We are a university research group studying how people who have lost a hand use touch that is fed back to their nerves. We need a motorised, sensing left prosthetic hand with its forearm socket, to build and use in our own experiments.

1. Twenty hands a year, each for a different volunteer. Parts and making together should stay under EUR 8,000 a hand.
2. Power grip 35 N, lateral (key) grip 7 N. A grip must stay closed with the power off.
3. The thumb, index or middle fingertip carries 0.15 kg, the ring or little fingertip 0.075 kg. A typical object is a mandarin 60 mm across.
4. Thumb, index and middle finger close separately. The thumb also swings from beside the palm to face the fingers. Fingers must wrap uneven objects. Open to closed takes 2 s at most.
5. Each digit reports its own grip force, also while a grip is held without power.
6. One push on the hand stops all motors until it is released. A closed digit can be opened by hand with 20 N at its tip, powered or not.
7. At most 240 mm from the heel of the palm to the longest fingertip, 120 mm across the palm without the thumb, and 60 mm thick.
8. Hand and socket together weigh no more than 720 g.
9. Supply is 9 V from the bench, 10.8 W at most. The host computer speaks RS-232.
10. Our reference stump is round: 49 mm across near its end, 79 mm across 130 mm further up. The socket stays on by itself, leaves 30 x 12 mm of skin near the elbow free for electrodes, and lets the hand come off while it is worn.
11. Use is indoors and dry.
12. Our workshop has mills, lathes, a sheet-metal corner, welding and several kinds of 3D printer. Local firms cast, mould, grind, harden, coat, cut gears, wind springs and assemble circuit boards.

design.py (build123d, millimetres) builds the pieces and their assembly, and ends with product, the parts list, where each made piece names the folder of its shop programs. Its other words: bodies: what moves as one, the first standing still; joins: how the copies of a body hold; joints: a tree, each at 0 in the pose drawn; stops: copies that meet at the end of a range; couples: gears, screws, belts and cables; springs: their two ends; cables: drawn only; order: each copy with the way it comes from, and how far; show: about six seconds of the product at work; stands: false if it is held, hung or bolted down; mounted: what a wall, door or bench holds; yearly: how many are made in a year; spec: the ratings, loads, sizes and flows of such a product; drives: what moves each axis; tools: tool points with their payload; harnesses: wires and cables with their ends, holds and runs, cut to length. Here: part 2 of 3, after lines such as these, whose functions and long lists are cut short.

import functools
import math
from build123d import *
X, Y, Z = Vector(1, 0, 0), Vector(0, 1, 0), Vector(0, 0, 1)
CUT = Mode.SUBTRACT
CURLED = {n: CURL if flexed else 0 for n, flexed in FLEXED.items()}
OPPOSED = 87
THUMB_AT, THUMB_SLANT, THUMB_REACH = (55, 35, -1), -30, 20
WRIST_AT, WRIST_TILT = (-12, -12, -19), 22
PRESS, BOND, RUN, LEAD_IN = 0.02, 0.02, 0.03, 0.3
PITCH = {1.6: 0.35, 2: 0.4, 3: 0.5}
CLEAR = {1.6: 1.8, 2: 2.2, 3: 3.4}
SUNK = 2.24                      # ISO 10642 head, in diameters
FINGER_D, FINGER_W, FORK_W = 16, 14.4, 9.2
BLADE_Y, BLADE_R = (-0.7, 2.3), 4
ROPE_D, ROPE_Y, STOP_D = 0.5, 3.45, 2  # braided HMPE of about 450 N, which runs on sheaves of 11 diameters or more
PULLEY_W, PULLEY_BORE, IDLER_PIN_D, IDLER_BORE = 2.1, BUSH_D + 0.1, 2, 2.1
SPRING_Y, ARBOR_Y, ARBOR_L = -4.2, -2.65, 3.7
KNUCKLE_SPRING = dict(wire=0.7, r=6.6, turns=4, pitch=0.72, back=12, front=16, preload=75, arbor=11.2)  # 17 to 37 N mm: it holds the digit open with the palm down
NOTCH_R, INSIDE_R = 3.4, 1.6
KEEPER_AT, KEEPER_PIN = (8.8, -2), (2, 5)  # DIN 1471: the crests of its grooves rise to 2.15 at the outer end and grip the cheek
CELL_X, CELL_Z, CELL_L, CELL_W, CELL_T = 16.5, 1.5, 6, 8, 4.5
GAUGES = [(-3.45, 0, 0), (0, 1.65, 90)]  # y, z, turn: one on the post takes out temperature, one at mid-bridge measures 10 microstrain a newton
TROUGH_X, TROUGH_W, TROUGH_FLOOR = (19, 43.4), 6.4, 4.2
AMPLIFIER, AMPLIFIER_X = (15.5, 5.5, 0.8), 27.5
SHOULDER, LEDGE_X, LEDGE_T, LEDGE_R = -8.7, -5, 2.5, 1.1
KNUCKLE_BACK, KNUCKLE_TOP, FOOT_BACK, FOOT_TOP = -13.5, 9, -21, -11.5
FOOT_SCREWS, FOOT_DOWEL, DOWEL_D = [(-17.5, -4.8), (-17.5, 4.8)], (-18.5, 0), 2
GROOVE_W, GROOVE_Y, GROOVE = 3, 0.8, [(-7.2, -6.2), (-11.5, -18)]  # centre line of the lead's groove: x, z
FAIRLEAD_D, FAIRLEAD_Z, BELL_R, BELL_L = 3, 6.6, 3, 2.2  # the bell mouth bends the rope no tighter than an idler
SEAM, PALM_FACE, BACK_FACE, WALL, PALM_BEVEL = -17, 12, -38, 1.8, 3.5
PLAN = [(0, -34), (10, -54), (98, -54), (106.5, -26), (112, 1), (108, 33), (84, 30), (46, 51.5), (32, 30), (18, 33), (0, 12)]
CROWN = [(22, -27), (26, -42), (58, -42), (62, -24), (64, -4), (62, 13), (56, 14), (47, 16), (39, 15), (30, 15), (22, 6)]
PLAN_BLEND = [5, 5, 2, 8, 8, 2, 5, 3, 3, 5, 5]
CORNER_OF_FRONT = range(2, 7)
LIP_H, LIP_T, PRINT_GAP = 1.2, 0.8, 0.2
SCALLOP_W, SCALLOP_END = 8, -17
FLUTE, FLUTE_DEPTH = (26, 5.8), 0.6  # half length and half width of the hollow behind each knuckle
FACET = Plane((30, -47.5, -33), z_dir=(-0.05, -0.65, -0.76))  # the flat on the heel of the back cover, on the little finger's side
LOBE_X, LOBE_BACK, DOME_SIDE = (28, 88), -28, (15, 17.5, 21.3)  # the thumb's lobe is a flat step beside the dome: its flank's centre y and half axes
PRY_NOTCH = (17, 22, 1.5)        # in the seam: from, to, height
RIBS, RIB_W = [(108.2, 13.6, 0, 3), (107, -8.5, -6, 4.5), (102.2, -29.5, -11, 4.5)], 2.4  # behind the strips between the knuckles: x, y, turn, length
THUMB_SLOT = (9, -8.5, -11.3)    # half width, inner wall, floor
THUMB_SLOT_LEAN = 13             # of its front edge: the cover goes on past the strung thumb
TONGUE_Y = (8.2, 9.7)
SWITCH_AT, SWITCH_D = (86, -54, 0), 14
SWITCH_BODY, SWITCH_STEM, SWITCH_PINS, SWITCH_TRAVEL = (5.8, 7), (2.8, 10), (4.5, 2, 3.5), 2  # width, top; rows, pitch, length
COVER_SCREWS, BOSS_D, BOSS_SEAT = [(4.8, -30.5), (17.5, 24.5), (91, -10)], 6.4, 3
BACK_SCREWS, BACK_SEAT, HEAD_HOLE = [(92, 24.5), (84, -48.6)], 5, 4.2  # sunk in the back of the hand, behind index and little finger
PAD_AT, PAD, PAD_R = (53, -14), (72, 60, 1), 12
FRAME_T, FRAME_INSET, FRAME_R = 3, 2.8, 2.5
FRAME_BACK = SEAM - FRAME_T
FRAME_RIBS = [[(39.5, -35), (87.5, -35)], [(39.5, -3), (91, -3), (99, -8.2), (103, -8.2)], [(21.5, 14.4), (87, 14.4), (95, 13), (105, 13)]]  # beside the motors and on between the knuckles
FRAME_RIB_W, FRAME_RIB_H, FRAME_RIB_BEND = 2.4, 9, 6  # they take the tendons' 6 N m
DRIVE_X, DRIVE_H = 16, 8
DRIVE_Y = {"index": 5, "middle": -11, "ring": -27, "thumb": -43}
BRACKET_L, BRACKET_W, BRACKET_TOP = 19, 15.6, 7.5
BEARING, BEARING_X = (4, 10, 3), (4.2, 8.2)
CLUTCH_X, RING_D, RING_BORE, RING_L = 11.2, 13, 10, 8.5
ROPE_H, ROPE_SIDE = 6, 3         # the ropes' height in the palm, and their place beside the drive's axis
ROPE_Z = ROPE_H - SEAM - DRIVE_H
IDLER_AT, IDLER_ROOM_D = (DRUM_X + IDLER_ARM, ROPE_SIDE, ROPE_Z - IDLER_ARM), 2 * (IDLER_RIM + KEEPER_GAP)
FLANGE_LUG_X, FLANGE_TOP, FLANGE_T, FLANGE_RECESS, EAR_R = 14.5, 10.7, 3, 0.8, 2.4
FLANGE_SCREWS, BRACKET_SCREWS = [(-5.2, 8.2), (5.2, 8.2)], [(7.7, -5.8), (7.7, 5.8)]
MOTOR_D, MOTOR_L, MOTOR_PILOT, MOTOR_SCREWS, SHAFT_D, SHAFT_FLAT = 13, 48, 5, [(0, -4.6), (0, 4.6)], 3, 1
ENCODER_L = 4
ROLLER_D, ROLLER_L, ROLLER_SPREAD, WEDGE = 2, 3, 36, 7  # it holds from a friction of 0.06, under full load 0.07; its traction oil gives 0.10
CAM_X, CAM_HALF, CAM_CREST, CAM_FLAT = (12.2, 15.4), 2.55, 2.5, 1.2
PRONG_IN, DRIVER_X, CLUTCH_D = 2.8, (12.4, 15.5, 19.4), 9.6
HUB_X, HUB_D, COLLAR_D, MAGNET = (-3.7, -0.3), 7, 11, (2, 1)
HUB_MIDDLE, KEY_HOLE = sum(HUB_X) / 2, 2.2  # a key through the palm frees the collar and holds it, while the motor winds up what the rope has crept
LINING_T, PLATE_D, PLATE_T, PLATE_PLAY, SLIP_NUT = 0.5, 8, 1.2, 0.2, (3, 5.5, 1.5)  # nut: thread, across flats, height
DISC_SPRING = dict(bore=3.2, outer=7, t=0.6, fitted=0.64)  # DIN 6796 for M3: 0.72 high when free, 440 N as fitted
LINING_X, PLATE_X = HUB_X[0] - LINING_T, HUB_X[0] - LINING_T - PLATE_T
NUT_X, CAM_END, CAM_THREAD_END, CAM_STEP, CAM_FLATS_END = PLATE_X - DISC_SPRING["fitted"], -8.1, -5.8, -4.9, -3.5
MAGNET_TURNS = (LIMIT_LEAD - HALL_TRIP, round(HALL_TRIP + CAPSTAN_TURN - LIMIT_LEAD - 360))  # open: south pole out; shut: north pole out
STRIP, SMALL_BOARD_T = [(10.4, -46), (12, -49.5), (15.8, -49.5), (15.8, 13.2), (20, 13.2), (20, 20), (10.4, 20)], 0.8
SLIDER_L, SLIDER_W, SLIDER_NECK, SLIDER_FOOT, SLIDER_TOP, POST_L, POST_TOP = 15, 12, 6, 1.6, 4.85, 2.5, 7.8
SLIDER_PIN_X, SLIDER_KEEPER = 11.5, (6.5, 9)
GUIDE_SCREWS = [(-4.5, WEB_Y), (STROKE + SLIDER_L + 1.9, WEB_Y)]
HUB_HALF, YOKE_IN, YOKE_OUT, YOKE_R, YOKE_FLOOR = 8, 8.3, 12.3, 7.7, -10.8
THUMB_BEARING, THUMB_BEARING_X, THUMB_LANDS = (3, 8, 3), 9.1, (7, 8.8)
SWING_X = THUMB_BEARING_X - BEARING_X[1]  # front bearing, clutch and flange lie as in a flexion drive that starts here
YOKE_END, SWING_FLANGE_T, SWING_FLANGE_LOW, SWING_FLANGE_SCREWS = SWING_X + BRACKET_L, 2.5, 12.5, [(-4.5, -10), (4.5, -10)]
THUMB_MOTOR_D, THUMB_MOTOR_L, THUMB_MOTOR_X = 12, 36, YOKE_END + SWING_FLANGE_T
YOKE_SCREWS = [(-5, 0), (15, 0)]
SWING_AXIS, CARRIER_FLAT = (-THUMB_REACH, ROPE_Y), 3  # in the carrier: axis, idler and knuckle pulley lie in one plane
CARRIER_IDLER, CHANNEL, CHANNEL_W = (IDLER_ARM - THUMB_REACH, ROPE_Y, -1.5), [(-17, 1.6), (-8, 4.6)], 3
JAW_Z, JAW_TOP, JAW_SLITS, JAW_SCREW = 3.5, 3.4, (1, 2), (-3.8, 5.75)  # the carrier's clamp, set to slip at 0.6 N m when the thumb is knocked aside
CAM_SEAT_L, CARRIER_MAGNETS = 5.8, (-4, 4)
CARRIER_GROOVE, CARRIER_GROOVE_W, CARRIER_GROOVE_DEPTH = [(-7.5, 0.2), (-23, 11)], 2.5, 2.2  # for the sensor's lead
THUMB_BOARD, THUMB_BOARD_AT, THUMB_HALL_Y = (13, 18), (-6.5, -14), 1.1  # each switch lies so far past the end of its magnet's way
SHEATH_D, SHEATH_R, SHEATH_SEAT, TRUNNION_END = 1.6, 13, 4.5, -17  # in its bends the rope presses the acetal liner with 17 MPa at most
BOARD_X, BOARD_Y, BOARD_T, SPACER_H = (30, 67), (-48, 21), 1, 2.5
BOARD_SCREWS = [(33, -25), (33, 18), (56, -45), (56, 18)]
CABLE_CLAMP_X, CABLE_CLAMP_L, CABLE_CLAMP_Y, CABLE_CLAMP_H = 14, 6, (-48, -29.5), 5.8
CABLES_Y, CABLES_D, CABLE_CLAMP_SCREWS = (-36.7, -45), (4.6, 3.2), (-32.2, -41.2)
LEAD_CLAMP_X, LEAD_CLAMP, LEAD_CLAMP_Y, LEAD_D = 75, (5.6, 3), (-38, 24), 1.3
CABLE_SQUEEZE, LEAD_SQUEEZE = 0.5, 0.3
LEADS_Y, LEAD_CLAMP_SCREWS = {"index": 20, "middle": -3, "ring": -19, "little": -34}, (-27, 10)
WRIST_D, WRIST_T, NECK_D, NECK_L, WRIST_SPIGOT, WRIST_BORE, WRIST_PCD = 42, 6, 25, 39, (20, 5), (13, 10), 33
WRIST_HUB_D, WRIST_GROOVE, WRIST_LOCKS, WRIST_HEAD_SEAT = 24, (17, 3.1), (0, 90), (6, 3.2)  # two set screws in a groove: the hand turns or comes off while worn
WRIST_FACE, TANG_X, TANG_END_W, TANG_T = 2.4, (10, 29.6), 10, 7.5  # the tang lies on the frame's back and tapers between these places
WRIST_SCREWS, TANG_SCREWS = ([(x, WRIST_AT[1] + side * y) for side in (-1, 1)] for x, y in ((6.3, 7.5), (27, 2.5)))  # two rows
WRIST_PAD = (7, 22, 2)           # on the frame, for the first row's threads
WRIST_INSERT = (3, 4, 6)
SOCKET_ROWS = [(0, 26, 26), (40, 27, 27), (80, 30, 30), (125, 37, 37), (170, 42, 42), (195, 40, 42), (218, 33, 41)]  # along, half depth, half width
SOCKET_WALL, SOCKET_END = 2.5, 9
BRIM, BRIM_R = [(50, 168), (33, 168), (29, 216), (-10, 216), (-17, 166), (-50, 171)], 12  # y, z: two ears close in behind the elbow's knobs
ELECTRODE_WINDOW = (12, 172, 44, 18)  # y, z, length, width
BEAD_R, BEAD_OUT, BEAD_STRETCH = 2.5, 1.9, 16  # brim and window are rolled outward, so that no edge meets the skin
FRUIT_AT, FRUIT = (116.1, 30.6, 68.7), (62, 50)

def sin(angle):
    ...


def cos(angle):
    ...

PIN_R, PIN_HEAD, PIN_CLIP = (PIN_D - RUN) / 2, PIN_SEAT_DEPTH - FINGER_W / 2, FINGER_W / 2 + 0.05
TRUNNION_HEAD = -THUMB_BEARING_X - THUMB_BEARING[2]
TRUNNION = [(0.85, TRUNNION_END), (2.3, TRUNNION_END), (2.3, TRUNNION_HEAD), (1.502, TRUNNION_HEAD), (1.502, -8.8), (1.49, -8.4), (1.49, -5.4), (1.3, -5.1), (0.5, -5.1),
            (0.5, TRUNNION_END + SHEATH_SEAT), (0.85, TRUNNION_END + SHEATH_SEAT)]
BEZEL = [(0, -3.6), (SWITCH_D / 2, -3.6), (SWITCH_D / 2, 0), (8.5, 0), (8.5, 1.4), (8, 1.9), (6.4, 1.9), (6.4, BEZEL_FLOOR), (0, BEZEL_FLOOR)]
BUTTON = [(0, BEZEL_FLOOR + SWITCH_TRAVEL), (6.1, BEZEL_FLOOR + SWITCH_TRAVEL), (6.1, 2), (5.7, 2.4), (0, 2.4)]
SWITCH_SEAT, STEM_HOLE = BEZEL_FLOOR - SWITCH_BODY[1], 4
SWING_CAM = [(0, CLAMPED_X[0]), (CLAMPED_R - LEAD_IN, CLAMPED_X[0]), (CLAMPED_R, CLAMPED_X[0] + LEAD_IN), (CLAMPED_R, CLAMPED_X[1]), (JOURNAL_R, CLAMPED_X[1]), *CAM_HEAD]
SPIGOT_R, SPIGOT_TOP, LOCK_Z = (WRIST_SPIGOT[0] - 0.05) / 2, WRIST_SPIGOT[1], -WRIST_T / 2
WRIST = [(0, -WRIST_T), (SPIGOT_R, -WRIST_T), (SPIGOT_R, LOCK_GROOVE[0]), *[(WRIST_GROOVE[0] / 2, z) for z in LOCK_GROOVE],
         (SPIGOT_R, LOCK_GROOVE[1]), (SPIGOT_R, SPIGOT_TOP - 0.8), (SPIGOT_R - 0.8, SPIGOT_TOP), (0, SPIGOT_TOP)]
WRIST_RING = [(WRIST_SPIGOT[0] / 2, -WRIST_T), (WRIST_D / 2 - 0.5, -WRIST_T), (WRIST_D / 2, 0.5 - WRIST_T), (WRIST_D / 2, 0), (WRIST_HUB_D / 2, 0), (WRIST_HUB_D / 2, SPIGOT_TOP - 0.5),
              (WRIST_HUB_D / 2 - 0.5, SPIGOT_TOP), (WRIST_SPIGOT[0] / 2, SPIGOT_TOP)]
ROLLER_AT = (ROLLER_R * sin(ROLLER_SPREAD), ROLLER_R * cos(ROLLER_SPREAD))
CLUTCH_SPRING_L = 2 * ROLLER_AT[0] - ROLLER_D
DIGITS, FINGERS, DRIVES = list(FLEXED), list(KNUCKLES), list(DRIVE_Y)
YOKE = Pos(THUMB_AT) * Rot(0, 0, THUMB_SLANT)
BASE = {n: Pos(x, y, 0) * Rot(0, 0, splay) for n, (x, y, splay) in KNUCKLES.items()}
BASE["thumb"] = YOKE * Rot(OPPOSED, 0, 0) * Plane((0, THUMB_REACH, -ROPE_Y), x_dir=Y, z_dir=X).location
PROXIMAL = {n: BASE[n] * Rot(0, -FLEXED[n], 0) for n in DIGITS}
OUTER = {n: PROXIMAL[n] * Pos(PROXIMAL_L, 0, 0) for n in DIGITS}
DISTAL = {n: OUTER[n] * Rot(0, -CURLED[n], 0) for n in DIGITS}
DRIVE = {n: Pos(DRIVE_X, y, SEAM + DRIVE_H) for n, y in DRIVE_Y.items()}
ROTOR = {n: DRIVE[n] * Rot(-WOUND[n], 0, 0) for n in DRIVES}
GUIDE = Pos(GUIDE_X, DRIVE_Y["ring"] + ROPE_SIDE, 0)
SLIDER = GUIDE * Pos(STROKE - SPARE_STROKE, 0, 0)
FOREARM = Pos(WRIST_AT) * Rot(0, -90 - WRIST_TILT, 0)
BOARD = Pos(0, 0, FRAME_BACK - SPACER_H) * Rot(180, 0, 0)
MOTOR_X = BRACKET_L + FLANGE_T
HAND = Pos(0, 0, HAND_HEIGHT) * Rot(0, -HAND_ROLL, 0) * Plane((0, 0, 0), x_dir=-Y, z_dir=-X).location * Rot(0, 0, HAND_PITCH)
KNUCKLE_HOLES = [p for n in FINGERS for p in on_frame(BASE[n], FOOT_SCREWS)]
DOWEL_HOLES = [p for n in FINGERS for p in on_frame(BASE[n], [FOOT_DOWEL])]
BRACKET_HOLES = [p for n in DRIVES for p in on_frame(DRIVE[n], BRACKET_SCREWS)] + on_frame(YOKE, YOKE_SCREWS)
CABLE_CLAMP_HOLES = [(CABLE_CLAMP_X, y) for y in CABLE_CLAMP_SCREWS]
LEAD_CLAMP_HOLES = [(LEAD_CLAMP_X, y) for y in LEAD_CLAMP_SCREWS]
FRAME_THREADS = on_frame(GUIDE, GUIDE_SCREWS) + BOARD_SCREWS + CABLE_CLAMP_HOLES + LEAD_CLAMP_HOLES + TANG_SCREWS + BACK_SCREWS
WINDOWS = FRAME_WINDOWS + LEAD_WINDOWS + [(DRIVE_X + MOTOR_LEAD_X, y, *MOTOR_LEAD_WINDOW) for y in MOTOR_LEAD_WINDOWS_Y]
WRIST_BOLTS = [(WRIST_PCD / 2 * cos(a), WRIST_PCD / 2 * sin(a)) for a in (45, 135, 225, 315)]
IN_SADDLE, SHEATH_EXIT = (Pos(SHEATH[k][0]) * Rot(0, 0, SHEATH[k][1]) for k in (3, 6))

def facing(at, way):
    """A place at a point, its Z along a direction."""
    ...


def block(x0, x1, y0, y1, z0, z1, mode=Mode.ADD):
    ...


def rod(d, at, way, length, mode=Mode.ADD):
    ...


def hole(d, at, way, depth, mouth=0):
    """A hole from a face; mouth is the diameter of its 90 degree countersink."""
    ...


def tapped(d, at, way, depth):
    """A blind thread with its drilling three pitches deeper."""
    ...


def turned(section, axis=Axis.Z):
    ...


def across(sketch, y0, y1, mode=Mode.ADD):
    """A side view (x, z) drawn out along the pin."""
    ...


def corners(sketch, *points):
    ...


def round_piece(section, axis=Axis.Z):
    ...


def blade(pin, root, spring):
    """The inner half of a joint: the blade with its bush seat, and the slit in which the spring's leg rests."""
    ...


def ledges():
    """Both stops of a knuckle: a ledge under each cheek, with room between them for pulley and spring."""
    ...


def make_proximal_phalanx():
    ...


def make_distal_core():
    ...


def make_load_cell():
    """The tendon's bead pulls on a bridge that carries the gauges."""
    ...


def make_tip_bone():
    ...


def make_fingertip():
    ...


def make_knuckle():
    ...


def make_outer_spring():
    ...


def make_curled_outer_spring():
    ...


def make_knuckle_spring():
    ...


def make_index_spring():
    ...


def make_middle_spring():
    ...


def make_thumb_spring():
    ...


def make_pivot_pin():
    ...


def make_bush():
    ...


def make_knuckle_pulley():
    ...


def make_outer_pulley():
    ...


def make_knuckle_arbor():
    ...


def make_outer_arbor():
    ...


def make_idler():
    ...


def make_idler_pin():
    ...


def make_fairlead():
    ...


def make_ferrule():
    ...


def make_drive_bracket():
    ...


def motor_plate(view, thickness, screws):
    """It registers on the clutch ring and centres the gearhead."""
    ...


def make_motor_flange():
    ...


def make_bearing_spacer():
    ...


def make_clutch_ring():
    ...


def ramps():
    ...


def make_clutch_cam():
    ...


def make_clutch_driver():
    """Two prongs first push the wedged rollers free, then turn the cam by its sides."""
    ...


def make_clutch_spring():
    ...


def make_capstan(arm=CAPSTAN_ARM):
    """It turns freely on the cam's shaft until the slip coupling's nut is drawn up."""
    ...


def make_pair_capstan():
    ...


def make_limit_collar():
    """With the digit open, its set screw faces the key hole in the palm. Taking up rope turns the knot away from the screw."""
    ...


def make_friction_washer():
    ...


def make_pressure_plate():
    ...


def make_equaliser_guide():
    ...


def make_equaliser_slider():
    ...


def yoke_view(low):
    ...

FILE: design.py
def make_thumb_yoke():
    foot = SEAM - THUMB_AT[2]
    with BuildPart() as piece:
        extrude(Plane.YZ.offset(-YOKE_OUT) * yoke_view(-foot), YOKE_OUT + YOKE_END)
        block(-YOKE_IN, YOKE_IN, -YOKE_R, YOKE_R, YOKE_FLOOR, 2 * YOKE_R, CUT)
        for side, land in zip((-1, 1), THUMB_LANDS):
            hole(land, (0, 0, 0), X * side, YOKE_END)
        hole(THUMB_BEARING[1] + BOND, (-YOKE_OUT, 0, 0), X, YOKE_OUT - THUMB_BEARING_X, THUMB_BEARING[1] + 2 * LEAD_IN)
        hole(BEARING[1] + BOND, (SWING_X + CLUTCH_X, 0, 0), -X, BEARING[2], BEARING[1] + 2 * LEAD_IN)
        hole(RING_D, (YOKE_END, 0, 0), -X, BRACKET_L - CLUTCH_X, RING_D + 2 * LEAD_IN)
        for y, z in SWING_FLANGE_SCREWS:
            tapped(2, (YOKE_END, y, z), -X, BRACKET_L - FLANGE_LUG_X)
        for x, y in YOKE_SCREWS:
            tapped(2, (x, y, foot), Z, YOKE_FLOOR - foot)
    return piece.part


def make_swing_flange():
    with BuildPart() as piece:
        motor_plate(yoke_view(SWING_FLANGE_LOW), SWING_FLANGE_T, SWING_FLANGE_SCREWS)
    return piece.part


def make_swing_cam():
    with BuildPart() as piece:
        turned(SWING_CAM, Axis.X)
        ramps()
    return piece.part


def carrier_view():
    """The carrier seen along its swing axis."""
    half, (x, y) = FINGER_W / 2, SWING_AXIS
    with BuildSketch() as view:
        with BuildLine():
            Polyline((x, y - half), (x + CARRIER_FLAT, y - half), (SHOULDER, -half), (SHOULDER, half), (x + CARRIER_FLAT, y + half), (x, y + half))
            ThreePointArc((x, y + half), (x - half, y), (x, y - half))
        make_face()
        fillet(corners(view, (x + CARRIER_FLAT, y - half)), 5)
    return view.sketch


def make_thumb_carrier():
    half, (x, y), (slit, cross_slit) = FINGER_W / 2, SWING_AXIS, JAW_SLITS
    with BuildSketch() as channel:
        SlotCenterPoint((Vector(CHANNEL[0]) + Vector(CHANNEL[1])) / 2, CHANNEL[1], CHANNEL_W)
    with BuildSketch() as behind_jaw:
        SlotCenterPoint((x - half, JAW_Z - cross_slit / 2), (x + CARRIER_FLAT, JAW_Z - cross_slit / 2), cross_slit)
    with BuildPart() as piece:
        extrude(carrier_view(), HUB_HALF, both=True)
        hole(IDLER_ROOM_D, (CARRIER_IDLER[0], BLADE_Y[1], CARRIER_IDLER[2]), Y, FINGER_W)
        across(channel.sketch, BLADE_Y[1], FINGER_W, CUT)
        ledges()
        blade(0, SHOULDER, KNUCKLE_SPRING)
        hole(IDLER_PIN_D, CARRIER_IDLER, -Y, FINGER_W)
        with BuildSketch(Plane.XY.offset(-HUB_HALF)):
            SlotCenterPoint((Vector(CARRIER_GROOVE[0]) + Vector(CARRIER_GROOVE[1])) / 2, CARRIER_GROOVE[1], CARRIER_GROOVE_W)
        extrude(amount=CARRIER_GROOVE_DEPTH, mode=CUT)
        with BuildSketch(Plane.XY.offset(HUB_HALF)):  # the clamp's jaw is thinned, and freed by two slits
            with Locations((x + CARRIER_FLAT, y + JAW_TOP)):
                RectangleRounded(FINGER_W, half, INSIDE_R, align=(Align.MAX, Align.MIN))
            with Locations((x, y)):
                Rectangle(FINGER_W, slit, align=(Align.MAX, Align.CENTER))
        extrude(amount=JAW_Z - HUB_HALF - 0.2, mode=CUT)
        across(behind_jaw.sketch, y - slit / 2, FINGER_W, CUT)
        with Locations(SWING_AXIS):
            hole(THUMB_BEARING[0], (0, 0, -HUB_HALF), Z, 2 * HUB_HALF, THUMB_BEARING[0] + 2 * LEAD_IN)
            hole(BEARING[0], (0, 0, HUB_HALF), -Z, CAM_SEAT_L, BEARING[0] + 2 * LEAD_IN)
            hole(CLEAR[2], (JAW_SCREW[0], 0, JAW_SCREW[1]), Y, half)
            hole(2, (JAW_SCREW[0], 0, JAW_SCREW[1]), -Y, half)
            hole(MAGNET[0] + 0.05, (-half, 0, CARRIER_MAGNETS[0]), X, MAGNET[1] + 0.1)
            hole(MAGNET[0] + 0.05, (0, -half, CARRIER_MAGNETS[1]), Y, MAGNET[1] + 0.1)
    return piece.part


def make_thumb_trunnion():
    return round_piece(TRUNNION)


# ---- Frame, covers, wrist
def inset(points, by):
    """A counter-clockwise polygon with every side moved inward."""
    moved = []
    for before, here, after in zip(points[-1:] + points, points, points[1:] + points):
        a, b = (Vector(here) - Vector(before)).normalized(), (Vector(after) - Vector(here)).normalized()
        p = Vector(here) + Z.cross(a + b) * (by / (1 + a.dot(b)))
        moved.append((p.X, p.Y))
    return moved


def blended(points, z, more=0.0):
    """The palm's outline at one height, its corners blended."""
    bends, edges = [], []
    for before, here, after, blend in zip(points[-1:] + points, points, points[1:] + points, PLAN_BLEND):
        p = Vector(*here, z)
        a, b = Vector(*before, z) - p, Vector(*after, z) - p
        reach = min(blend + more, 0.42 * a.length, 0.42 * b.length)
        bends.append((p + a.normalized() * reach, p, p + b.normalized() * reach))
    for bend, following in zip(bends, bends[1:] + bends):
        edges += [Edge.make_bezier(*bend), Edge.make_line(bend[2], following[0])]
    return Face(Wire(edges))


def frame_view():
    with BuildSketch() as view:
        Polygon(*inset(PLAN, FRAME_INSET), align=None)
        fillet(view.vertices(), 4)
    return view.sketch


def make_frame():
    ribs = [FilletPolyline(*points, radius=FRAME_RIB_BEND) if len(points) > 2 else Line(*points) for points in FRAME_RIBS]
    with BuildPart() as piece:
        with BuildSketch(Plane.XY.offset(FRAME_BACK)):
            add(frame_view())
            for x, y, length, width in WINDOWS:
                with Locations((x, y)):
                    RectangleRounded(length, width, FRAME_R, mode=CUT)
        extrude(amount=FRAME_T)
        with BuildSketch(Plane.XY.offset(SEAM)):
            for line in ribs:
                SlotArc(line, FRAME_RIB_W)
        extrude(amount=FRAME_RIB_H)
        with BuildSketch(Plane.XY.offset(SEAM)):
            with Locations((WRIST_SCREWS[0][0], WRIST_AT[1])):
                RectangleRounded(*WRIST_PAD[:2], FRAME_R)
        extrude(amount=WRIST_PAD[2])
        for points, d, mouth in ((KNUCKLE_HOLES + BRACKET_HOLES, CLEAR[2], SUNK * 2), (DOWEL_HOLES, DOWEL_D, 0), (FRAME_THREADS, 2, 0), (COVER_SCREWS, CLEAR[2], 0), (WRIST_SCREWS, 3, 0)):
            with Locations(*points):
                hole(d, (0, 0, FRAME_BACK), Z, FRAME_T + WRIST_PAD[2], mouth)
    return piece.part


@functools.cache
def back_body(wall=0.0):
    """The back of the hand: round at the sides and the wrist, a long slope to the knuckles."""
    levels = []
    for angle in range(0, 91, 10):
        rise = sin(angle)
        side, front = 1 - math.sqrt(1 - 0.995 * rise ** 2), rise ** 2
        points = [(x + (cx - x) * (front if k in CORNER_OF_FRONT else side), y + (cy - y) * side) for k, ((x, y), (cx, cy)) in enumerate(zip(inset(PLAN, wall), CROWN))]
        levels.append(blended(points, SEAM + (BACK_FACE + wall - SEAM) * rise, 5 * rise ** 2 - wall / 2))
    with BuildPart() as body:
        loft(levels)
        split(bisect_by=FACET.offset(-wall), keep=Keep.BOTTOM)
        with BuildSketch(Plane.YZ.offset(LOBE_X[0])):
            with Locations((DOME_SIDE[0], LOBE_BACK + wall)):
                Rectangle(-BACK_FACE, -SEAM, align=(Align.MIN, Align.MAX))
            with Locations((DOME_SIDE[0], SEAM)):
                Ellipse(DOME_SIDE[1] - wall, DOME_SIDE[2] - wall, mode=CUT)
        extrude(amount=LOBE_X[1] - LOBE_X[0], mode=CUT)
    return body.part


def palm_body(wall=0.0):
    with BuildPart() as body:
        loft([blended(inset(PLAN, wall), SEAM, -wall / 2), blended(inset(PLAN, wall), PALM_FACE - PALM_BEVEL - 0.4 * wall, -wall / 2),
              blended(inset(PLAN, PALM_BEVEL + 0.4 * wall), PALM_FACE - wall, -wall / 2)], ruled=True)
    return body.part


def make_back_cover():
    with BuildPart() as bosses:
        for x, y in COVER_SCREWS + BACK_SCREWS:
            rod(BOSS_D, (x, y, FRAME_BACK), -Z, -BACK_FACE)
    with BuildPart() as flutes:
        with BuildSketch(*[Plane(BASE[n]).offset(FRAME_BACK) for n in FINGERS]):
            with Locations((SHOULDER, GROOVE_Y)):
                Ellipse(*FLUTE)
        extrude(amount=BACK_FACE)
        add(back_body(FLUTE_DEPTH), mode=CUT)
    with BuildPart() as piece:
        add(back_body())
        add(flutes.part, mode=CUT)
        add(back_body(WALL) - bosses.part, mode=CUT)
        extrude(blended(inset(PLAN, WALL - LIP_T - PRINT_GAP), SEAM, -0.4), LIP_H + PRINT_GAP, dir=-Z, mode=CUT)
        for n in FINGERS:  # a scallop for the loop of each finger's lead
            with BuildSketch(Plane(BASE[n])):
                with Locations((SHOULDER, GROOVE_Y)):
                    SlotOverall(2 * (SHOULDER - SCALLOP_END), SCALLOP_W)
            extrude(amount=BACK_FACE, mode=CUT)
        with Locations(YOKE):  # the tongue that closes the thumb's slot from behind
            block(PRINT_GAP - THUMB_SLOT[0], THUMB_SLOT[0] - PRINT_GAP, *TONGUE_Y, SEAM - THUMB_AT[2] - 2, THUMB_SLOT[2])
        with Locations((0, WRIST_AT[1])):
            block(-1, TANG_X[0], -NECK_D / 2 - 0.4, NECK_D / 2 + 0.4, FRAME_BACK - TANG_T - 0.3, 0, CUT)
        with BuildSketch(Plane.YZ):
            for y, d in zip(CABLES_Y, CABLES_D):
                SlotCenterPoint((y, SEAM), (y, FRAME_BACK - d / 2 - 1), d + 1)
        extrude(amount=CABLE_CLAMP_X, mode=CUT)
        for x, y in COVER_SCREWS:
            hole(3.2, (x, y, FRAME_BACK), -Z, 5)
        for x, y in BACK_SCREWS:
            hole(2.4, (x, y, FRAME_BACK), -Z, BACK_SEAT)
            hole(HEAD_HOLE, (x, y, FRAME_BACK - BACK_SEAT), -Z, -BACK_FACE)
    return piece.part


def make_palm_cover():
    half, inner, _ = THUMB_SLOT
    with BuildSketch() as thumb_slot:
        lean = (THUMB_REACH + YOKE_R) * sin(THUMB_SLOT_LEAN) / cos(THUMB_SLOT_LEAN)
        Polygon((-half, FRAME_BACK), (half, FRAME_BACK), (half, -YOKE_R), (half + lean, THUMB_REACH), (-half, THUMB_REACH), align=None)
    with BuildPart() as bosses:
        for x, y in COVER_SCREWS:
            rod(BOSS_D, (x, y, SEAM), Z, PALM_FACE - SEAM)
    with BuildPart() as piece:
        add(palm_body())
        extrude(blended(inset(PLAN, WALL - LIP_T), SEAM, -0.5), LIP_H, dir=-Z)
        add(palm_body(WALL) - bosses.part, mode=CUT)
        extrude(blended(inset(PLAN, WALL), SEAM, -WALL / 2), LIP_H, dir=-Z, mode=CUT)
        for x, y, turn, length in RIBS:
            with Locations(Pos(x, y) * Rot(0, 0, turn)):
                block(-length / 2, length / 2, -RIB_W / 2, RIB_W / 2, SEAM, PALM_FACE - WALL + 0.1)
        for x, y in COVER_SCREWS:
            hole(2.4, (x, y, SEAM), Z, BOSS_SEAT)
            hole(HEAD_HOLE, (x, y, SEAM + BOSS_SEAT), Z, PALM_FACE - SEAM)
        with Locations(*[BASE[n] for n in FINGERS]):
            block(KNUCKLE_BACK - 2, 0, -FINGER_W / 2 - 0.3, FINGER_W / 2 + 0.3, FRAME_BACK, KNUCKLE_TOP + 0.3, CUT)
        extrude(YOKE * (Plane.XZ.offset(-THUMB_REACH) * thumb_slot.sketch), THUMB_REACH - inner, mode=CUT)
        for y in DRIVE_Y.values():
            hole(KEY_HOLE, (DRIVE_X + HUB_MIDDLE, y, PALM_FACE), -Z, WALL)
        for place, d in ((YOKE * Pos(TRUNNION_END + 1, 0, 0), 2 * TRUNNION[1][0]), (Pos(0, 0, 1.2) * SHEATH_EXIT, SHEATH_D)):
            with BuildSketch(Plane(place * Plane.YZ.location)):  # open to the seam: the cover lifts off the sheath
                SlotCenterPoint((0, FRAME_BACK), (0, 0), d + 1.2)
            extrude(amount=3, both=True, mode=CUT)
        block(*PRY_NOTCH[:2], PLAN[1][1], PLAN[1][1] + WALL - LIP_T, SEAM, SEAM + PRY_NOTCH[2], CUT)
        with BuildSketch(Plane(FOREARM).offset(-WRIST_T)):  # room for the wrist's neck
            SlotCenterPoint((-NECK_D / 4, 0), (0, 0), NECK_D + 0.8)
        extrude(amount=-NECK_D * 0.65, mode=CUT)
        hole(SWITCH_D + PRINT_GAP, SWITCH_AT, Y, WALL + 1)
    return piece.part


def pad_view():
    with BuildSketch() as view:
        RectangleRounded(*PAD[:2], PAD_R)
    return view.sketch


def make_palm_pad():
    with BuildPart() as piece:
        extrude(pad_view(), PAD[2])
    return piece.part


def make_cable_clamp():
    with BuildPart() as piece:
        with BuildSketch(Plane.YZ) as section:
            with Locations((CABLE_CLAMP_Y[0], 0)):
                Rectangle(CABLE_CLAMP_Y[1] - CABLE_CLAMP_Y[0], CABLE_CLAMP_H, align=(Align.MIN, Align.MAX))
            fillet(corners(section, (CABLE_CLAMP_Y[0], -CABLE_CLAMP_H)), 4)
            for y, d in zip(CABLES_Y, CABLES_D):
                SlotCenterPoint((y, 0), (y, CABLE_SQUEEZE - d / 2), d, mode=CUT)
        extrude(amount=CABLE_CLAMP_L / 2, both=True)
        for y in CABLE_CLAMP_SCREWS:
            hole(2.4, (0, y, -CABLE_CLAMP_H), Z, CABLE_CLAMP_H, SUNK * 2)
    return piece.part


def make_lead_clamp():
    width, height = LEAD_CLAMP
    with BuildPart() as piece:
        with BuildSketch(Plane.YZ):
            with Locations((LEAD_CLAMP_Y[0], 0)):
                Rectangle(LEAD_CLAMP_Y[1] - LEAD_CLAMP_Y[0], height, align=(Align.MIN, Align.MAX))
            for y in LEADS_Y.values():
                SlotCenterPoint((y, 0), (y, LEAD_SQUEEZE - LEAD_D / 2), LEAD_D, mode=CUT)
        extrude(amount=width / 2, both=True)
        for y in LEAD_CLAMP_SCREWS:
            hole(2.4, (0, y, -height), Z, height, SUNK * 2)
    return piece.part


def make_wrist_adapter():
    r, middle, low = NECK_D / 2, WRIST_AT[1], FRAME_BACK - TANG_T
    with BuildPart() as waste:  # in the hand's frame
        with BuildSketch():
            with Locations((TANG_X[0], middle)):
                Rectangle(NECK_L, WRIST_D, align=(Align.MIN, Align.CENTER))
            Polygon(*[(x, middle + y) for x, y in zip(TANG_X + TANG_X[::-1], (-r, -TANG_END_W / 2, TANG_END_W / 2, r))], align=None, mode=CUT)
        extrude(amount=low)
        block(WRIST_FACE, 2 * NECK_L, -WRIST_D, WRIST_D, FRAME_BACK, PALM_FACE)
        block(-NECK_L, 2 * NECK_L, -WRIST_D, WRIST_D, 2 * low, low)
    with BuildPart() as piece:
        with BuildSketch(Plane.XY.offset(-WRIST_T)):
            Circle(r)
            Rectangle(NECK_D, NECK_D, align=(Align.MAX, Align.CENTER))
        extrude(amount=WRIST_T - NECK_L)
        with Locations(FOREARM.inverse()):
            add(waste.part, mode=CUT)
            for x, y in WRIST_SCREWS:
                hole(CLEAR[3], (x, y, low), Z, TANG_T, SUNK * 3)
            for x, y in TANG_SCREWS:
                hole(CLEAR[2], (x, y, low), Z, TANG_T)
        turned(WRIST)
        hole(WRIST_BORE[0], (0, 0, SPIGOT_TOP), -Z, SPIGOT_TOP + WRIST_BORE[1])
    return piece.part


def make_wrist_ring():
    with BuildPart() as piece:
        turned(WRIST_RING)
        for x, y in WRIST_BOLTS:
            hole(CLEAR[3], (x, y, 0), -Z, WRIST_T)
            hole(WRIST_HEAD_SEAT[0], (x, y, -WRIST_T), Z, WRIST_HEAD_SEAT[1])
        for a in WRIST_LOCKS:
            hole(3, (0, 0, LOCK_Z), (cos(a), sin(a), 0), WRIST_D)
    return piece.part


def make_switch_bezel():
    half = (SWITCH_BODY[0] + PRINT_GAP) / 2
    with BuildPart() as piece:
        turned(BEZEL)
        block(-half, half, -half, half, SWITCH_SEAT, 0, CUT)
    return piece.part


def make_stop_button():
    with BuildPart() as piece:
        turned(BUTTON)
        hole(STEM_HOLE, (0, 0, SWITCH_SEAT), Z, SWITCH_STEM[1])
    return piece.part


def outward(point):
    return Vector(point.X, point.Y).normalized()


def bead(rim):
    """A round bead along a closed edge of the socket, lofted stretch by stretch through five sections."""
    count = 4 * round(rim.length / BEAD_STRETCH)
    centres = [p + outward(p) * BEAD_OUT for p in rim.positions([(k + 0.5) / count for k in range(count)])]
    with BuildPart() as body:
        for first in range(0, count, 4):
            for k in range(first, first + 5):
                here, along = centres[k % count], centres[(k + 1) % count] - centres[k - 1]
                with BuildSketch(Plane(here, x_dir=along.cross(outward(here)).cross(along), z_dir=along)):
                    Circle(BEAD_R)
            loft()
    return body.part

def make_forearm_socket():
    y, z, length, across_window = ELECTRODE_WINDOW
    reach = BRIM[0][0]
    with BuildPart() as piece:
        for wall, mode in ((0, Mode.ADD), (SOCKET_WALL, CUT)):
            for along, depth, width in SOCKET_ROWS:
                with BuildSketch(Plane.XY.offset(max(along, SOCKET_END) if wall else along)):
                    Ellipse(depth - wall, width - wall)
            loft(mode=mode)
        with BuildSketch(Plane.YZ) as side:
            Polygon((-reach, -1), (reach, -1), *BRIM, align=None)
            fillet(corners(side, *BRIM[1:-1]), BRIM_R)
        extrude(amount=reach, both=True, mode=Mode.INTERSECT)
        with BuildSketch(Plane.YZ):
            with Locations((y, z)):
                SlotOverall(length, across_window, rotation=90)
        extrude(amount=-reach, mode=CUT)
        inside = [face for face in piece.faces().filter_by(GeomType.BSPLINE) if face.normal_at().dot(outward(face.position_at(0.5, 0.5))) < 0]
        cut = piece.faces().filter_by(GeomType.BSPLINE, reverse=True).edges()
        for rim in Wire.combine([edge for edge in Shell(inside).edges() if edge in cut and edge.center().Z > 2 * SOCKET_END]):
            add(bead(rim))
        hole(WRIST_HUB_D + 0.3, (0, 0, 0), Z, SPIGOT_TOP + 0.5)
        for x, y in WRIST_BOLTS:
            hole(WRIST_INSERT[1], (x, y, 0), Z, WRIST_INSERT[2] + 1)
    return piece.part


# ---- Boards
def bare_board(outline, thickness, holes=()):
    with BuildPart() as piece:
        with BuildSketch():
            Polygon(*outline, align=None)
        extrude(amount=thickness, dir=Z)
        for x, y in holes:
            hole(CLEAR[2], (x, y, 0), Z, thickness)
    return piece.part


def oblong(x0, x1, y0, y1):
    return [(x0, y0), (x1, y0), (x1, y1), (x0, y1)]


CONTROLLER_OUTLINE, CONTROLLER_HOLES = oblong(*BOARD_X, -BOARD_Y[1], -BOARD_Y[0]), [(x, -y) for x, y in BOARD_SCREWS]
AMPLIFIER_OUTLINE = oblong(0, AMPLIFIER[0], -AMPLIFIER[1] / 2, AMPLIFIER[1] / 2)
THUMB_BOARD_OUTLINE = oblong(THUMB_BOARD_AT[0], THUMB_BOARD_AT[0] + THUMB_BOARD[0], THUMB_BOARD_AT[1], THUMB_BOARD_AT[1] + THUMB_BOARD[1])


def motor_nets(name):
    return [f"{name.upper()}_M1", f"{name.upper()}_M2", "GND", "+3V3", f"{name.upper()}_A", f"{name.upper()}_B"]


def sensor_nets(name):
    return ["+3V3", f"{name.upper()}_TENSION", "GND"]


def limit_nets(names):
    return ["+3V3", "GND", *(f"{name.upper()}_{end}" for name in names for end in ("OPEN", "SHUT"))]


def make_controller():
    return bare_board(CONTROLLER_OUTLINE, BOARD_T, CONTROLLER_HOLES)


def make_amplifier_board():
    return bare_board(AMPLIFIER_OUTLINE, AMPLIFIER[2])


def make_limit_board():
    return bare_board(STRIP, SMALL_BOARD_T)


def make_thumb_limit_board():
    return bare_board(THUMB_BOARD_OUTLINE, SMALL_BOARD_T)


# ---- Bought parts
def hex_socket(across_flats, top, depth):
    with BuildSketch(Plane.XY.offset(top)) as key:
        RegularPolygon(across_flats / 2, 6, major_radius=False)
    extrude(key.sketch, -depth, mode=CUT)


def make_cap_screw(d, length):
    head, key = {1.6: (3, 1.5), 2: (3.8, 1.5), 3: (5.5, 2.5)}[d]
    with BuildPart() as piece:
        rod(d, (0, 0, 0), -Z, length)
        rod(head, (0, 0, 0), Z, d)
        chamfer(piece.edges().sort_by(Axis.Z)[-1], d / 10)
        hex_socket(key, d, 0.55 * d)
    return piece.part


def make_sunk_screw(d, length):
    with BuildPart() as piece:
        turned([(0, -length), (d / 2, -length), (d / 2, (1 - SUNK) * d / 2), (SUNK * d / 2, 0), (0, 0)])
        hex_socket(0.6 * d, 0, 0.45 * d)
    return piece.part


def make_set_screw(d, length):
    with BuildPart() as piece:
        turned([(0, -length), (0.38 * d, -length), (d / 2, 0.12 * d - length), (d / 2, 0), (0, 0)])
        hex_socket({2: 0.9, 3: 1.5}[d], 0, 0.6 * d)
    return piece.part


def make_thin_nut(d, across_flats, height):
    with BuildPart() as piece:
        with BuildSketch():
            RegularPolygon(across_flats / 2, 6, major_radius=False)
            Circle(d / 2, mode=CUT)
        extrude(amount=height)
    return piece.part


def make_disc_spring(bore, outer, t, fitted):
    return round_piece([(bore / 2, 0), (outer / 2, fitted - t), (outer / 2, fitted), (bore / 2, t)])


def make_retaining_ring():
    with BuildPart() as piece:
        with BuildSketch():
            Circle(2.25)
            Circle(0.95, mode=CUT)
            Polygon((0, -0.75), (2.3, -1), (2.3, 1), (0, 0.75), align=None, mode=CUT)
        extrude(amount=0.5)
    return piece.part


def make_tube(bore, d, length):
    with BuildPart() as piece:
        rod(d, (0, 0, 0), Z, length)
        if bore:
            hole(bore, (0, 0, 0), Z, length)
    return piece.part


def make_heat_insert(thread, d, length):
    with BuildPart() as piece:
        rod(d, (0, 0, 0), -Z, length)
        hole(thread, (0, 0, 0), -Z, length)
    return piece.part


def make_gearmotor(d, length, gearhead):
    """Gearhead, motor and encoder along +X from the mounting face."""
    r, encoder = d / 2, length - ENCODER_L
    with BuildPart() as piece:
        turned([(0, 0), (r, 0), (r, gearhead), (r - 0.4, gearhead), (r - 0.4, gearhead + 0.6), (r, gearhead + 0.6), (r, encoder), (r - 0.5, encoder), (r - 0.5, length), (0, length)], Axis.X)
        rod(MOTOR_PILOT - RUN, (0, 0, 0), -X, 1.5)
        hole(SHAFT_D + RUN, (-2, 0, 0), X, 8.1)
        for y, z in MOTOR_SCREWS:
            hole(1.6, (0, y, z), X, 3)
    return piece.part


def make_output_shaft(length, flat):
    with BuildPart() as piece:
        rod(SHAFT_D, (6, 0, 0), -X, 6 + length)
        block(-length, flat - length, -2, 2, SHAFT_FLAT, 2, CUT)
    return piece.part


def make_tendon_stop():
    with BuildPart() as piece:
        Sphere(STOP_D / 2)
        hole(ROPE_D, (0, 0, -STOP_D), Z, 2 * STOP_D)
    return piece.part


def make_strain_gauge():
    """It measures along Z."""
    with BuildPart() as piece:
        block(0, 0.2, -0.5, 0.5, -1, 1)
    return piece.part


def make_stop_switch():
    (width, top), (rows, pitch, length) = SWITCH_BODY, SWITCH_PINS
    half, stem = width / 2, SWITCH_STEM[0] / 2 + 0.1
    with BuildPart() as piece:
        block(-half, half, -half, half, 0, top)
        block(-stem, stem, -stem, stem, top - 1, top, CUT)
        block(-stem - 0.5, stem + 0.5, -stem - 0.5, stem + 0.5, top - SWITCH_TRAVEL - 1.9, top - 0.7, CUT)
        with GridLocations(rows, pitch, 2, 3):
            block(-0.15, 0.15, -0.3, 0.3, -length, 0)
    return piece.part


def make_switch_stem():
    half, foot = SWITCH_STEM[0] / 2, SWITCH_BODY[1] - 1.75
    with BuildPart() as piece:
        block(-half, half, -half, half, foot, SWITCH_STEM[1])
        block(-half - 0.5, half + 0.5, -half - 0.5, half + 0.5, foot, foot + 1)
    return piece.part


def make_mandarin():
    with BuildPart() as piece:
        with BuildSketch(Plane.XZ):
            Ellipse(FRUIT[0] / 2, FRUIT[1] / 2)
            split(bisect_by=Plane.YZ)
        revolve(axis=Axis.Z)
    return piece.part


# ---- Places in the product
ON_PIN, ALONG, FLIP = Rot(-90, 0, 0), Rot(0, 90, 0), Rot(180, 0, 0)
K, P, J, D = ({n: HAND * places[n] for n in DIGITS} for places in (BASE, PROXIMAL, OUTER, DISTAL))
B, R = ({n: HAND * places[n] for n in DRIVES} for places in (DRIVE, ROTOR))
T, W, G, S, C = (HAND * place for place in (YOKE, FOREARM, GUIDE, SLIDER, BOARD))
SWING = T * Rot(OPPOSED, 0, 0)
PINS = [place[n] * ON_PIN for place in (P, D) for n in DIGITS]
IDLERS = [B[n] * Pos(IDLER_AT) * ON_PIN for n in DRIVES] + [K["thumb"] * Pos(CARRIER_IDLER) * ON_PIN, S * Pos(SLIDER_PIN_X, 0, ROPE_H)]
CAPSTAN_BEARINGS = [B[n] * Pos(x, 0, 0) * ALONG for n in DRIVES for x in BEARING_X]
YOKE_BEARING, SWING_BEARING = (T * Pos(x, 0, 0) * ALONG for x in (TRUNNION_HEAD, THUMB_BEARING_X))
CLUTCHES, CAMS = ([*places.values(), swing * Pos(SWING_X, 0, 0)] for places, swing in ((B, T), (R, SWING)))
AMPLIFIERS = {n: D[n] * Pos(AMPLIFIER_X, 0, TROUGH_FLOOR) * FLIP for n in DIGITS}
TIP_STOP, SLIDER_STOP = (CELL_X + CELL_L + 0.87, 0, CELL_Z), (POST_L + 0.87, 0, ROPE_H)
STOPS = [D[n] * Pos(TIP_STOP) for n in DIGITS] + [S * Pos(SLIDER_STOP)]
PANEL = HAND * Pos(SWITCH_AT) * Rot(90, 0, 0)
SWITCH = PANEL * Pos(0, 0, SWITCH_SEAT)
MAGNETS = [R[n] * Rot(turn, 0, 0) * Pos(HUB_MIDDLE, 0, 0.1 - COLLAR_D / 2) for n in DRIVES for turn in MAGNET_TURNS] + [
    K["thumb"] * Pos(*SWING_AXIS, z) * facing(inward * (0.1 - FINGER_W / 2), inward) for z, inward in zip(CARRIER_MAGNETS, (X, Y))]


def from_back(points, z=FRAME_BACK):
    return [HAND * Pos(x, y, z) * FLIP for x, y in points]


if __name__ == "__main__":
    knuckle, proximal, distal, cell, bone, tip = make_knuckle(), make_proximal_phalanx(), make_distal_core(), make_load_cell(), make_tip_bone(), make_fingertip()
    pin, clip, bush, large_pulley, small_pulley = make_pivot_pin(), make_retaining_ring(), make_bush(), make_knuckle_pulley(), make_outer_pulley()
    knuckle_spring, outer_spring, curled_spring = make_knuckle_spring(), make_outer_spring(), make_curled_outer_spring()
    large_arbor, small_arbor, gauge, amplifier = make_knuckle_arbor(), make_outer_arbor(), make_strain_gauge(), make_amplifier_board()
    idler, idler_pin, fairlead, stop, magnet = make_idler(), make_idler_pin(), make_fairlead(), make_tendon_stop(), make_tube(0, *MAGNET)
    bracket, flange, ring, cam, driver, capstan = make_drive_bracket(), make_motor_flange(), make_clutch_ring(), make_clutch_cam(), make_clutch_driver(), make_capstan()
    roller, clutch_spring, set_screw = make_tube(0, ROLLER_D, ROLLER_L), make_clutch_spring(), make_set_screw(2, 3)
    keeper, bearing_spacer, collar_screw, lock_screw = make_tube(0, *KEEPER_PIN), make_bearing_spacer(), make_set_screw(2, 2), make_set_screw(3, 12)
    collar, lining, plate, disc_spring, slip_nut = make_limit_collar(), make_friction_washer(), make_pressure_plate(), make_disc_spring(**DISC_SPRING), make_thin_nut(*SLIP_NUT)
    gearmotor, output_shaft = make_gearmotor(MOTOR_D, MOTOR_L, 24), make_output_shaft(6.3, 4.5)
    inner_ring, outer_ring = make_tube(BEARING[0], 6.2, BEARING[2]), make_tube(6.3, *BEARING[1:])
    yoke_inner, yoke_outer = make_tube(THUMB_BEARING[0], 4.7, THUMB_BEARING[2]), make_tube(4.8, *THUMB_BEARING[1:])
    cap_2x6, cap_2x8, cap_2x10, cap_2x20, cap_3x8 = make_cap_screw(2, 6), make_cap_screw(2, 8), make_cap_screw(2, 10), make_cap_screw(2, 20), make_cap_screw(3, 8)
    sunk_16x4, sunk_2x6, sunk_2x8, sunk_3x12 = make_sunk_screw(1.6, 4), make_sunk_screw(2, 6), make_sunk_screw(2, 8), make_sunk_screw(3, 12)
    wrist_insert, dowel, spacer, insert = make_heat_insert(*WRIST_INSERT), make_tube(0, DOWEL_D, 8), make_tube(2.2, 4, SPACER_H), make_tube(2, 3, 4)
    assembly = Compound(children=[
        HAND * make_frame(),  # Frame-1
        HAND * make_palm_cover(),  # Palm cover-1
        HAND * make_back_cover(),  # Back cover-1
        HAND * Pos(*PAD_AT, PALM_FACE) * make_palm_pad(),  # Palm pad-1
        W * make_wrist_adapter(),  # Wrist adapter-1
        W * make_wrist_ring(),  # Wrist ring-1
        W * make_forearm_socket(),  # Forearm socket-1
        *[K[n] * knuckle for n in FINGERS],  # Knuckle
        *[P[n] * proximal for n in DIGITS],  # Proximal phalanx
        *[P[n] * facing((KEEPER_AT[0], FINGER_W / 2, KEEPER_AT[1]), -Y) * keeper for n in DIGITS],  # Keeper pin
        *[D[n] * distal for n in DIGITS],  # Distal core
        *[D[n] * Pos(CELL_X, 0, CELL_Z) * cell for n in DIGITS],  # Load cell
        *[D[n] * Pos(CELL_X + CELL_L, y, CELL_Z + z) * Rot(turn, 0, 0) * gauge for n in DIGITS for y, z, turn in GAUGES],  # Strain gauge
        *[place * amplifier for place in AMPLIFIERS.values()],  # Amplifier board
        *[D[n] * bone for n in DIGITS],  # Tip bone
        *[D[n] * tip for n in DIGITS],  # Fingertip
        *[place * pin for place in PINS],  # Pivot pin
        *[place * Pos(0, 0, PIN_CLIP) * clip for place in PINS],  # Retaining ring
        *[place * bush for place in PINS],  # Bush
        *[P[n] * Pos(0, ROPE_Y, 0) * ON_PIN * large_pulley for n in DIGITS],  # Knuckle pulley
        *[D[n] * Pos(0, ROPE_Y, 0) * ON_PIN * small_pulley for n in DIGITS],  # Outer pulley
        *[P[n] * Pos(0, ARBOR_Y, 0) * ON_PIN * large_arbor for n in DIGITS],  # Knuckle arbor
        *[D[n] * Pos(0, ARBOR_Y, 0) * ON_PIN * small_arbor for n in DIGITS],  # Outer arbor
        K["index"] * make_index_spring(),  # Index spring-1
        K["middle"] * make_middle_spring(),  # Middle spring-1
        *[K[n] * knuckle_spring for n in ("ring", "little")],  # Knuckle spring
        K["thumb"] * make_thumb_spring(),  # Thumb spring-1
        *[J[n] * outer_spring for n in DIGITS if not CURLED[n]],  # Outer spring
        *[J[n] * curled_spring for n in DIGITS if CURLED[n]],  # Curled outer spring
        *[K[n] * facing((KNUCKLE_BACK, ROPE_Y, FAIRLEAD_Z), -X) * fairlead for n in FINGERS],  # Fairlead
        *[B[n] * Pos(MOTOR_X, ROPE_SIDE, ROPE_Z) * ALONG * fairlead for n in DRIVES[:3]],  # Fairlead
        B["thumb"] * Pos(MOTOR_X, ROPE_SIDE, ROPE_Z) * ALONG * make_ferrule(),  # Ferrule-1
        *[place * idler for place in IDLERS],  # Idler
        *[place * idler_pin for place in IDLERS],  # Idler pin
        *[place * ALONG * stop for place in STOPS],  # Tendon stop
        *[B[n] * bracket for n in DRIVES],  # Drive bracket
        *[B[n] * Pos(BRACKET_L, 0, 0) * flange for n in DRIVES],  # Motor flange
        *[B[n] * Pos(MOTOR_X, 0, 0) * gearmotor for n in DRIVES[:3]],  # Gearmotor
        *[R[n] * Pos(MOTOR_X, 0, 0) * output_shaft for n in DRIVES[:3]],  # Gearmotor shaft
        B["thumb"] * Pos(MOTOR_X, 0, 0) * gearmotor,  # Thumb gearmotor-1
        R["thumb"] * Pos(MOTOR_X, 0, 0) * output_shaft,  # Thumb gearmotor shaft-1
        *[place * ring for place in CLUTCHES],  # Clutch ring
        *[R[n] * cam for n in DRIVES],  # Clutch cam
        *[place * driver for place in CAMS],  # Clutch driver
        *[place * Pos(CAM_X[0] + 0.1, u * ROLLER_AT[0], v * ROLLER_AT[1]) * ALONG * roller for place in CAMS for u in (-1, 1) for v in (-1, 1)],  # Clutch roller
        *[place * Pos(sum(CAM_X) / 2, -CLUTCH_SPRING_L / 2, v * ROLLER_AT[1]) * ON_PIN * clutch_spring for place in CAMS for v in (-1, 1)],  # Clutch spring
        *[R[n] * capstan for n in DRIVES if n != "ring"],  # Capstan
        R["ring"] * make_pair_capstan(),  # Pair capstan-1
        *[R[n] * collar for n in DRIVES],  # Limit collar
        *[R[n] * Pos(HUB_MIDDLE, 0, (HUB_D - RUN) / 2 + 2) * collar_screw for n in DRIVES],  # Collar screw
        *[R[n] * lining for n in DRIVES],  # Friction washer
        *[R[n] * Pos(PLATE_X, 0, 0) * ALONG * plate for n in DRIVES],  # Pressure plate
        *[R[n] * Pos(NUT_X, 0, 0) * ALONG * disc_spring for n in DRIVES],  # Disc spring
        *[R[n] * Pos(NUT_X - SLIP_NUT[2], 0, 0) * ALONG * slip_nut for n in DRIVES],  # Slip nut
        *[B[n] * bearing_spacer for n in DRIVES],  # Bearing spacer
        *[place * inner_ring for place in CAPSTAN_BEARINGS],  # Capstan bearing inner
        *[place * outer_ring for place in CAPSTAN_BEARINGS],  # Capstan bearing outer
        *[place * magnet for place in MAGNETS],  # Limit magnet
        *[place * Pos(sum(DRIVER_X[1:]) / 2, 0, SHAFT_FLAT + 3) * set_screw for place in CAMS],  # Set screw
        *[place * facing((BRACKET_L + FLANGE_RECESS, y, z), -X) * sunk_16x4 for place in CLUTCHES for y, z in MOTOR_SCREWS],  # Motor screw
        *[B[n] * Pos(MOTOR_X, y, z) * ALONG * cap_2x6 for n in DRIVES for y, z in FLANGE_SCREWS],  # Flange screw
        G * make_equaliser_guide(),  # Equaliser guide-1
        S * make_equaliser_slider(),  # Equaliser slider-1
        *[G * Pos(x, y, 0) * cap_2x20 for x, y in GUIDE_SCREWS],  # Guide screw
        T * make_thumb_yoke(),  # Thumb yoke-1
        K["thumb"] * make_thumb_carrier(),  # Thumb carrier-1
        T * ALONG * make_thumb_trunnion(),  # Thumb trunnion-1
        YOKE_BEARING * yoke_inner,  # Yoke bearing inner-1
        YOKE_BEARING * yoke_outer,  # Yoke bearing outer-1
        SWING_BEARING * inner_ring,  # Swing bearing inner-1
        SWING_BEARING * outer_ring,  # Swing bearing outer-1
        CAMS[-1] * make_swing_cam(),  # Swing cam-1
        K["thumb"] * Pos(SWING_AXIS) * Pos(JAW_SCREW[0], JAW_TOP, JAW_SCREW[1]) * ON_PIN * cap_2x8,  # Carrier screw-1
        T * Pos(YOKE_END, 0, 0) * make_swing_flange(),  # Swing flange-1
        *[T * Pos(THUMB_MOTOR_X, y, z) * ALONG * cap_2x6 for y, z in SWING_FLANGE_SCREWS],  # Flange screw
        T * Pos(THUMB_MOTOR_X, 0, 0) * make_gearmotor(THUMB_MOTOR_D, THUMB_MOTOR_L, 17),  # Opposition gearmotor-1
        SWING * Pos(THUMB_MOTOR_X, 0, 0) * make_output_shaft(5.8, 4),  # Opposition shaft-1
        *[place * sunk_2x8 for place in from_back(KNUCKLE_HOLES)],  # Knuckle screw
        *[HAND * Pos(x, y, FRAME_BACK) * dowel for x, y in DOWEL_HOLES],  # Dowel
        *[place * sunk_2x6 for place in from_back(BRACKET_HOLES)],  # Bracket screw
        *[place * sunk_3x12 for place in from_back(WRIST_SCREWS, FRAME_BACK - TANG_T)],  # Wrist screw
        *[place * cap_2x10 for place in from_back(TANG_SCREWS, FRAME_BACK - TANG_T)],  # Tang screw
        *[W * Pos(x, y, 0) * FLIP * wrist_insert for x, y in WRIST_BOLTS],  # Forearm insert
        *[W * Pos(x, y, WRIST_HEAD_SEAT[1] - WRIST_T) * FLIP * cap_3x8 for x, y in WRIST_BOLTS],  # Forearm screw
        *[W * Rot(0, 0, a) * Pos(WRIST_GROOVE[0] / 2 + 12, 0, LOCK_Z) * ALONG * lock_screw for a in WRIST_LOCKS],  # Wrist lock screw
        C * make_controller(),  # Controller-1
        *[place * spacer for place in from_back(BOARD_SCREWS)],  # Spacer
        *[place * cap_2x6 for place in from_back(BOARD_SCREWS, FRAME_BACK - SPACER_H - BOARD_T)],  # Board screw
        HAND * Pos(0, 0, SEAM) * make_limit_board(),  # Limit board-1
        T * Pos(0, 0, YOKE_FLOOR) * make_thumb_limit_board(),  # Thumb limit board-1
        HAND * Pos(CABLE_CLAMP_X, 0, FRAME_BACK) * make_cable_clamp(),  # Cable clamp-1
        *[place * sunk_2x8 for place in from_back(CABLE_CLAMP_HOLES, FRAME_BACK - CABLE_CLAMP_H)],  # Cable clamp screw
        HAND * Pos(LEAD_CLAMP_X, 0, FRAME_BACK) * make_lead_clamp(),  # Lead clamp-1
        *[place * sunk_2x6 for place in from_back(LEAD_CLAMP_HOLES, FRAME_BACK - LEAD_CLAMP[1])],  # Lead clamp screw
        PANEL * make_switch_bezel(),  # Switch bezel-1
        SWITCH * make_stop_switch(),  # Stop switch-1
        SWITCH * make_switch_stem(),  # Switch stem-1
        PANEL * make_stop_button(),  # Stop button-1
        *[place * insert for place in from_back(COVER_SCREWS)],  # Cover insert
        *[HAND * Pos(x, y, SEAM + BOSS_SEAT) * cap_2x10 for x, y in COVER_SCREWS],  # Cover screw
        *[place * cap_2x8 for place in from_back(BACK_SCREWS, FRAME_BACK - BACK_SEAT)],  # Back screw
        HAND * Pos(FRUIT_AT) * make_mandarin(),  # Mandarin-1
    ])


# ---- The product
def at(place, *point):
    return [round(v, 3) for v in (place * Pos(*point or (0, 0, 0))).position]


def way(place, direction):
    return [round(v, 6) for v in (place * Pos(Vector(direction).normalized())).position - place.position]


def copies(piece, k, each=1):
    """The copies of a piece that belong to the k-th of several like sub-assemblies."""
    return [f"{piece}-{each * (k - 1) + i + 1}" for i in range(each)]


def put(names, place=None, direction=None, travel=25):
    step = {"put": [names] if isinstance(names, str) else names}
    return step | {"from": way(place, direction), "travel": travel} if place else step


def made(material, finish, *names, **more):
    return {name: {"folder": name.lower().replace(" ", "_"), "material": material, "finish": finish, **more} for name in names}


def bought(unit, *names, **more):
    return {name: {"bought": unit, **more} for name in names}


FLEXION_MOTOR = "planetary gear motor 13 mm, 9 V 2 W, 300:1, 31 rpm, 0.18 N m (0.36 peak), with two-channel encoder"
THUMB_MOTOR = "planetary gear motor 13 mm, 9 V 2 W, 352:1, 26 rpm, 0.21 N m (0.42 peak), with two-channel encoder"  # its sheath loses a sixth of the pull
MOTOR_THREADS = [{"male": False, "d": 1.6, "pitch": PITCH[1.6], "from": [0, y, z], "to": [3, y, z]} for y, z in MOTOR_SCREWS]
OPPOSITION_MOTOR = "planetary gear motor 12 mm, 9 V 0.8 W, 512:1, 16 rpm, 0.2 N m (0.3 peak), with two-channel encoder"
STOP_SWITCH = "PCB latching push switch 5.8 x 5.8, self-locking"  # 30 V 0.1 A, wired to open when it is in
COVER_FINISH = "#d9d5c7 plastic"
pieces = {
    **made("aluminium 7075-T6", "aluminium", "Frame", "Knuckle", "Proximal phalanx", "Distal core", "Load cell", "Drive bracket", "Motor flange", "Limit collar",
           "Thumb yoke", "Thumb carrier", "Wrist adapter", "Wrist ring", "Swing flange", "Stop button"),
    **made("resin", "black plastic", "Switch bezel"),
    **made("resin", COVER_FINISH, "Palm cover", "Back cover"),  # a tough, milky translucent grade
    **made("silicone", "#ebe6d9 rubber", "Fingertip"),
    **made("rubber NBR", "#ebe6d9 rubber", "Palm pad"),
    **made("PA12", "white plastic", "Tip bone", "Equaliser guide", "Cable clamp", "Lead clamp"),
    **made("PA12", "#d2a273 paint", "Forearm socket"),
    **made("stainless steel 303", "stainless steel", "Pivot pin", "Knuckle pulley", "Outer pulley", "Thumb trunnion"),
    **made("stainless spring steel 301", "stainless steel", "Pressure plate"),
    **made("phenolic laminate", "#7a4a24 plastic", "Friction washer"),
    **made("phosphor bronze", "bronze", "Bush", "Fairlead", "Capstan", "Pair capstan"),
    **made("brass C360", "brass", "Idler", "Ferrule", "Equaliser slider", "Bearing spacer"),
    **made("stainless spring steel 301", "stainless steel", "Index spring", "Middle spring", "Knuckle spring", "Thumb spring", "Outer spring", "Curled outer spring"),
    **made("spring steel", "blackened steel", "Clutch spring"),
    **made("bearing steel 100Cr6", "steel", "Clutch ring", "Swing cam"),
    **made("bearing steel 100Cr6", "steel", "Clutch cam", threads=[{"male": True, "d": 3, "pitch": PITCH[3], "from": [CAM_THREAD_END, 0, 0], "to": [CAM_END, 0, 0]}]),
    **made("alloy steel 42CrMo4", "steel", "Clutch driver", "Idler pin"),
    **made("acetal (POM)", "black plastic", "Knuckle arbor", "Outer arbor"),
    **made("FR4", "green plastic", "Controller", "Amplifier board", "Limit board", "Thumb limit board"),
    **bought(FLEXION_MOTOR, "Gearmotor", finish="steel", grams=31, threads=MOTOR_THREADS),
    **bought(FLEXION_MOTOR, "Gearmotor shaft", finish="steel", grams=0.7),
    **bought(THUMB_MOTOR, "Thumb gearmotor", finish="steel", grams=31, threads=MOTOR_THREADS),
    **bought(THUMB_MOTOR, "Thumb gearmotor shaft", finish="steel", grams=0.7),
    **bought(OPPOSITION_MOTOR, "Opposition gearmotor", finish="steel", grams=18, threads=MOTOR_THREADS),
    **bought(OPPOSITION_MOTOR, "Opposition shaft", finish="steel", grams=0.7),
    **bought("ball bearing MR104 4x10x3", "Capstan bearing inner", "Capstan bearing outer", "Swing bearing inner", "Swing bearing outer", finish="steel", material="bearing steel 100Cr6"),
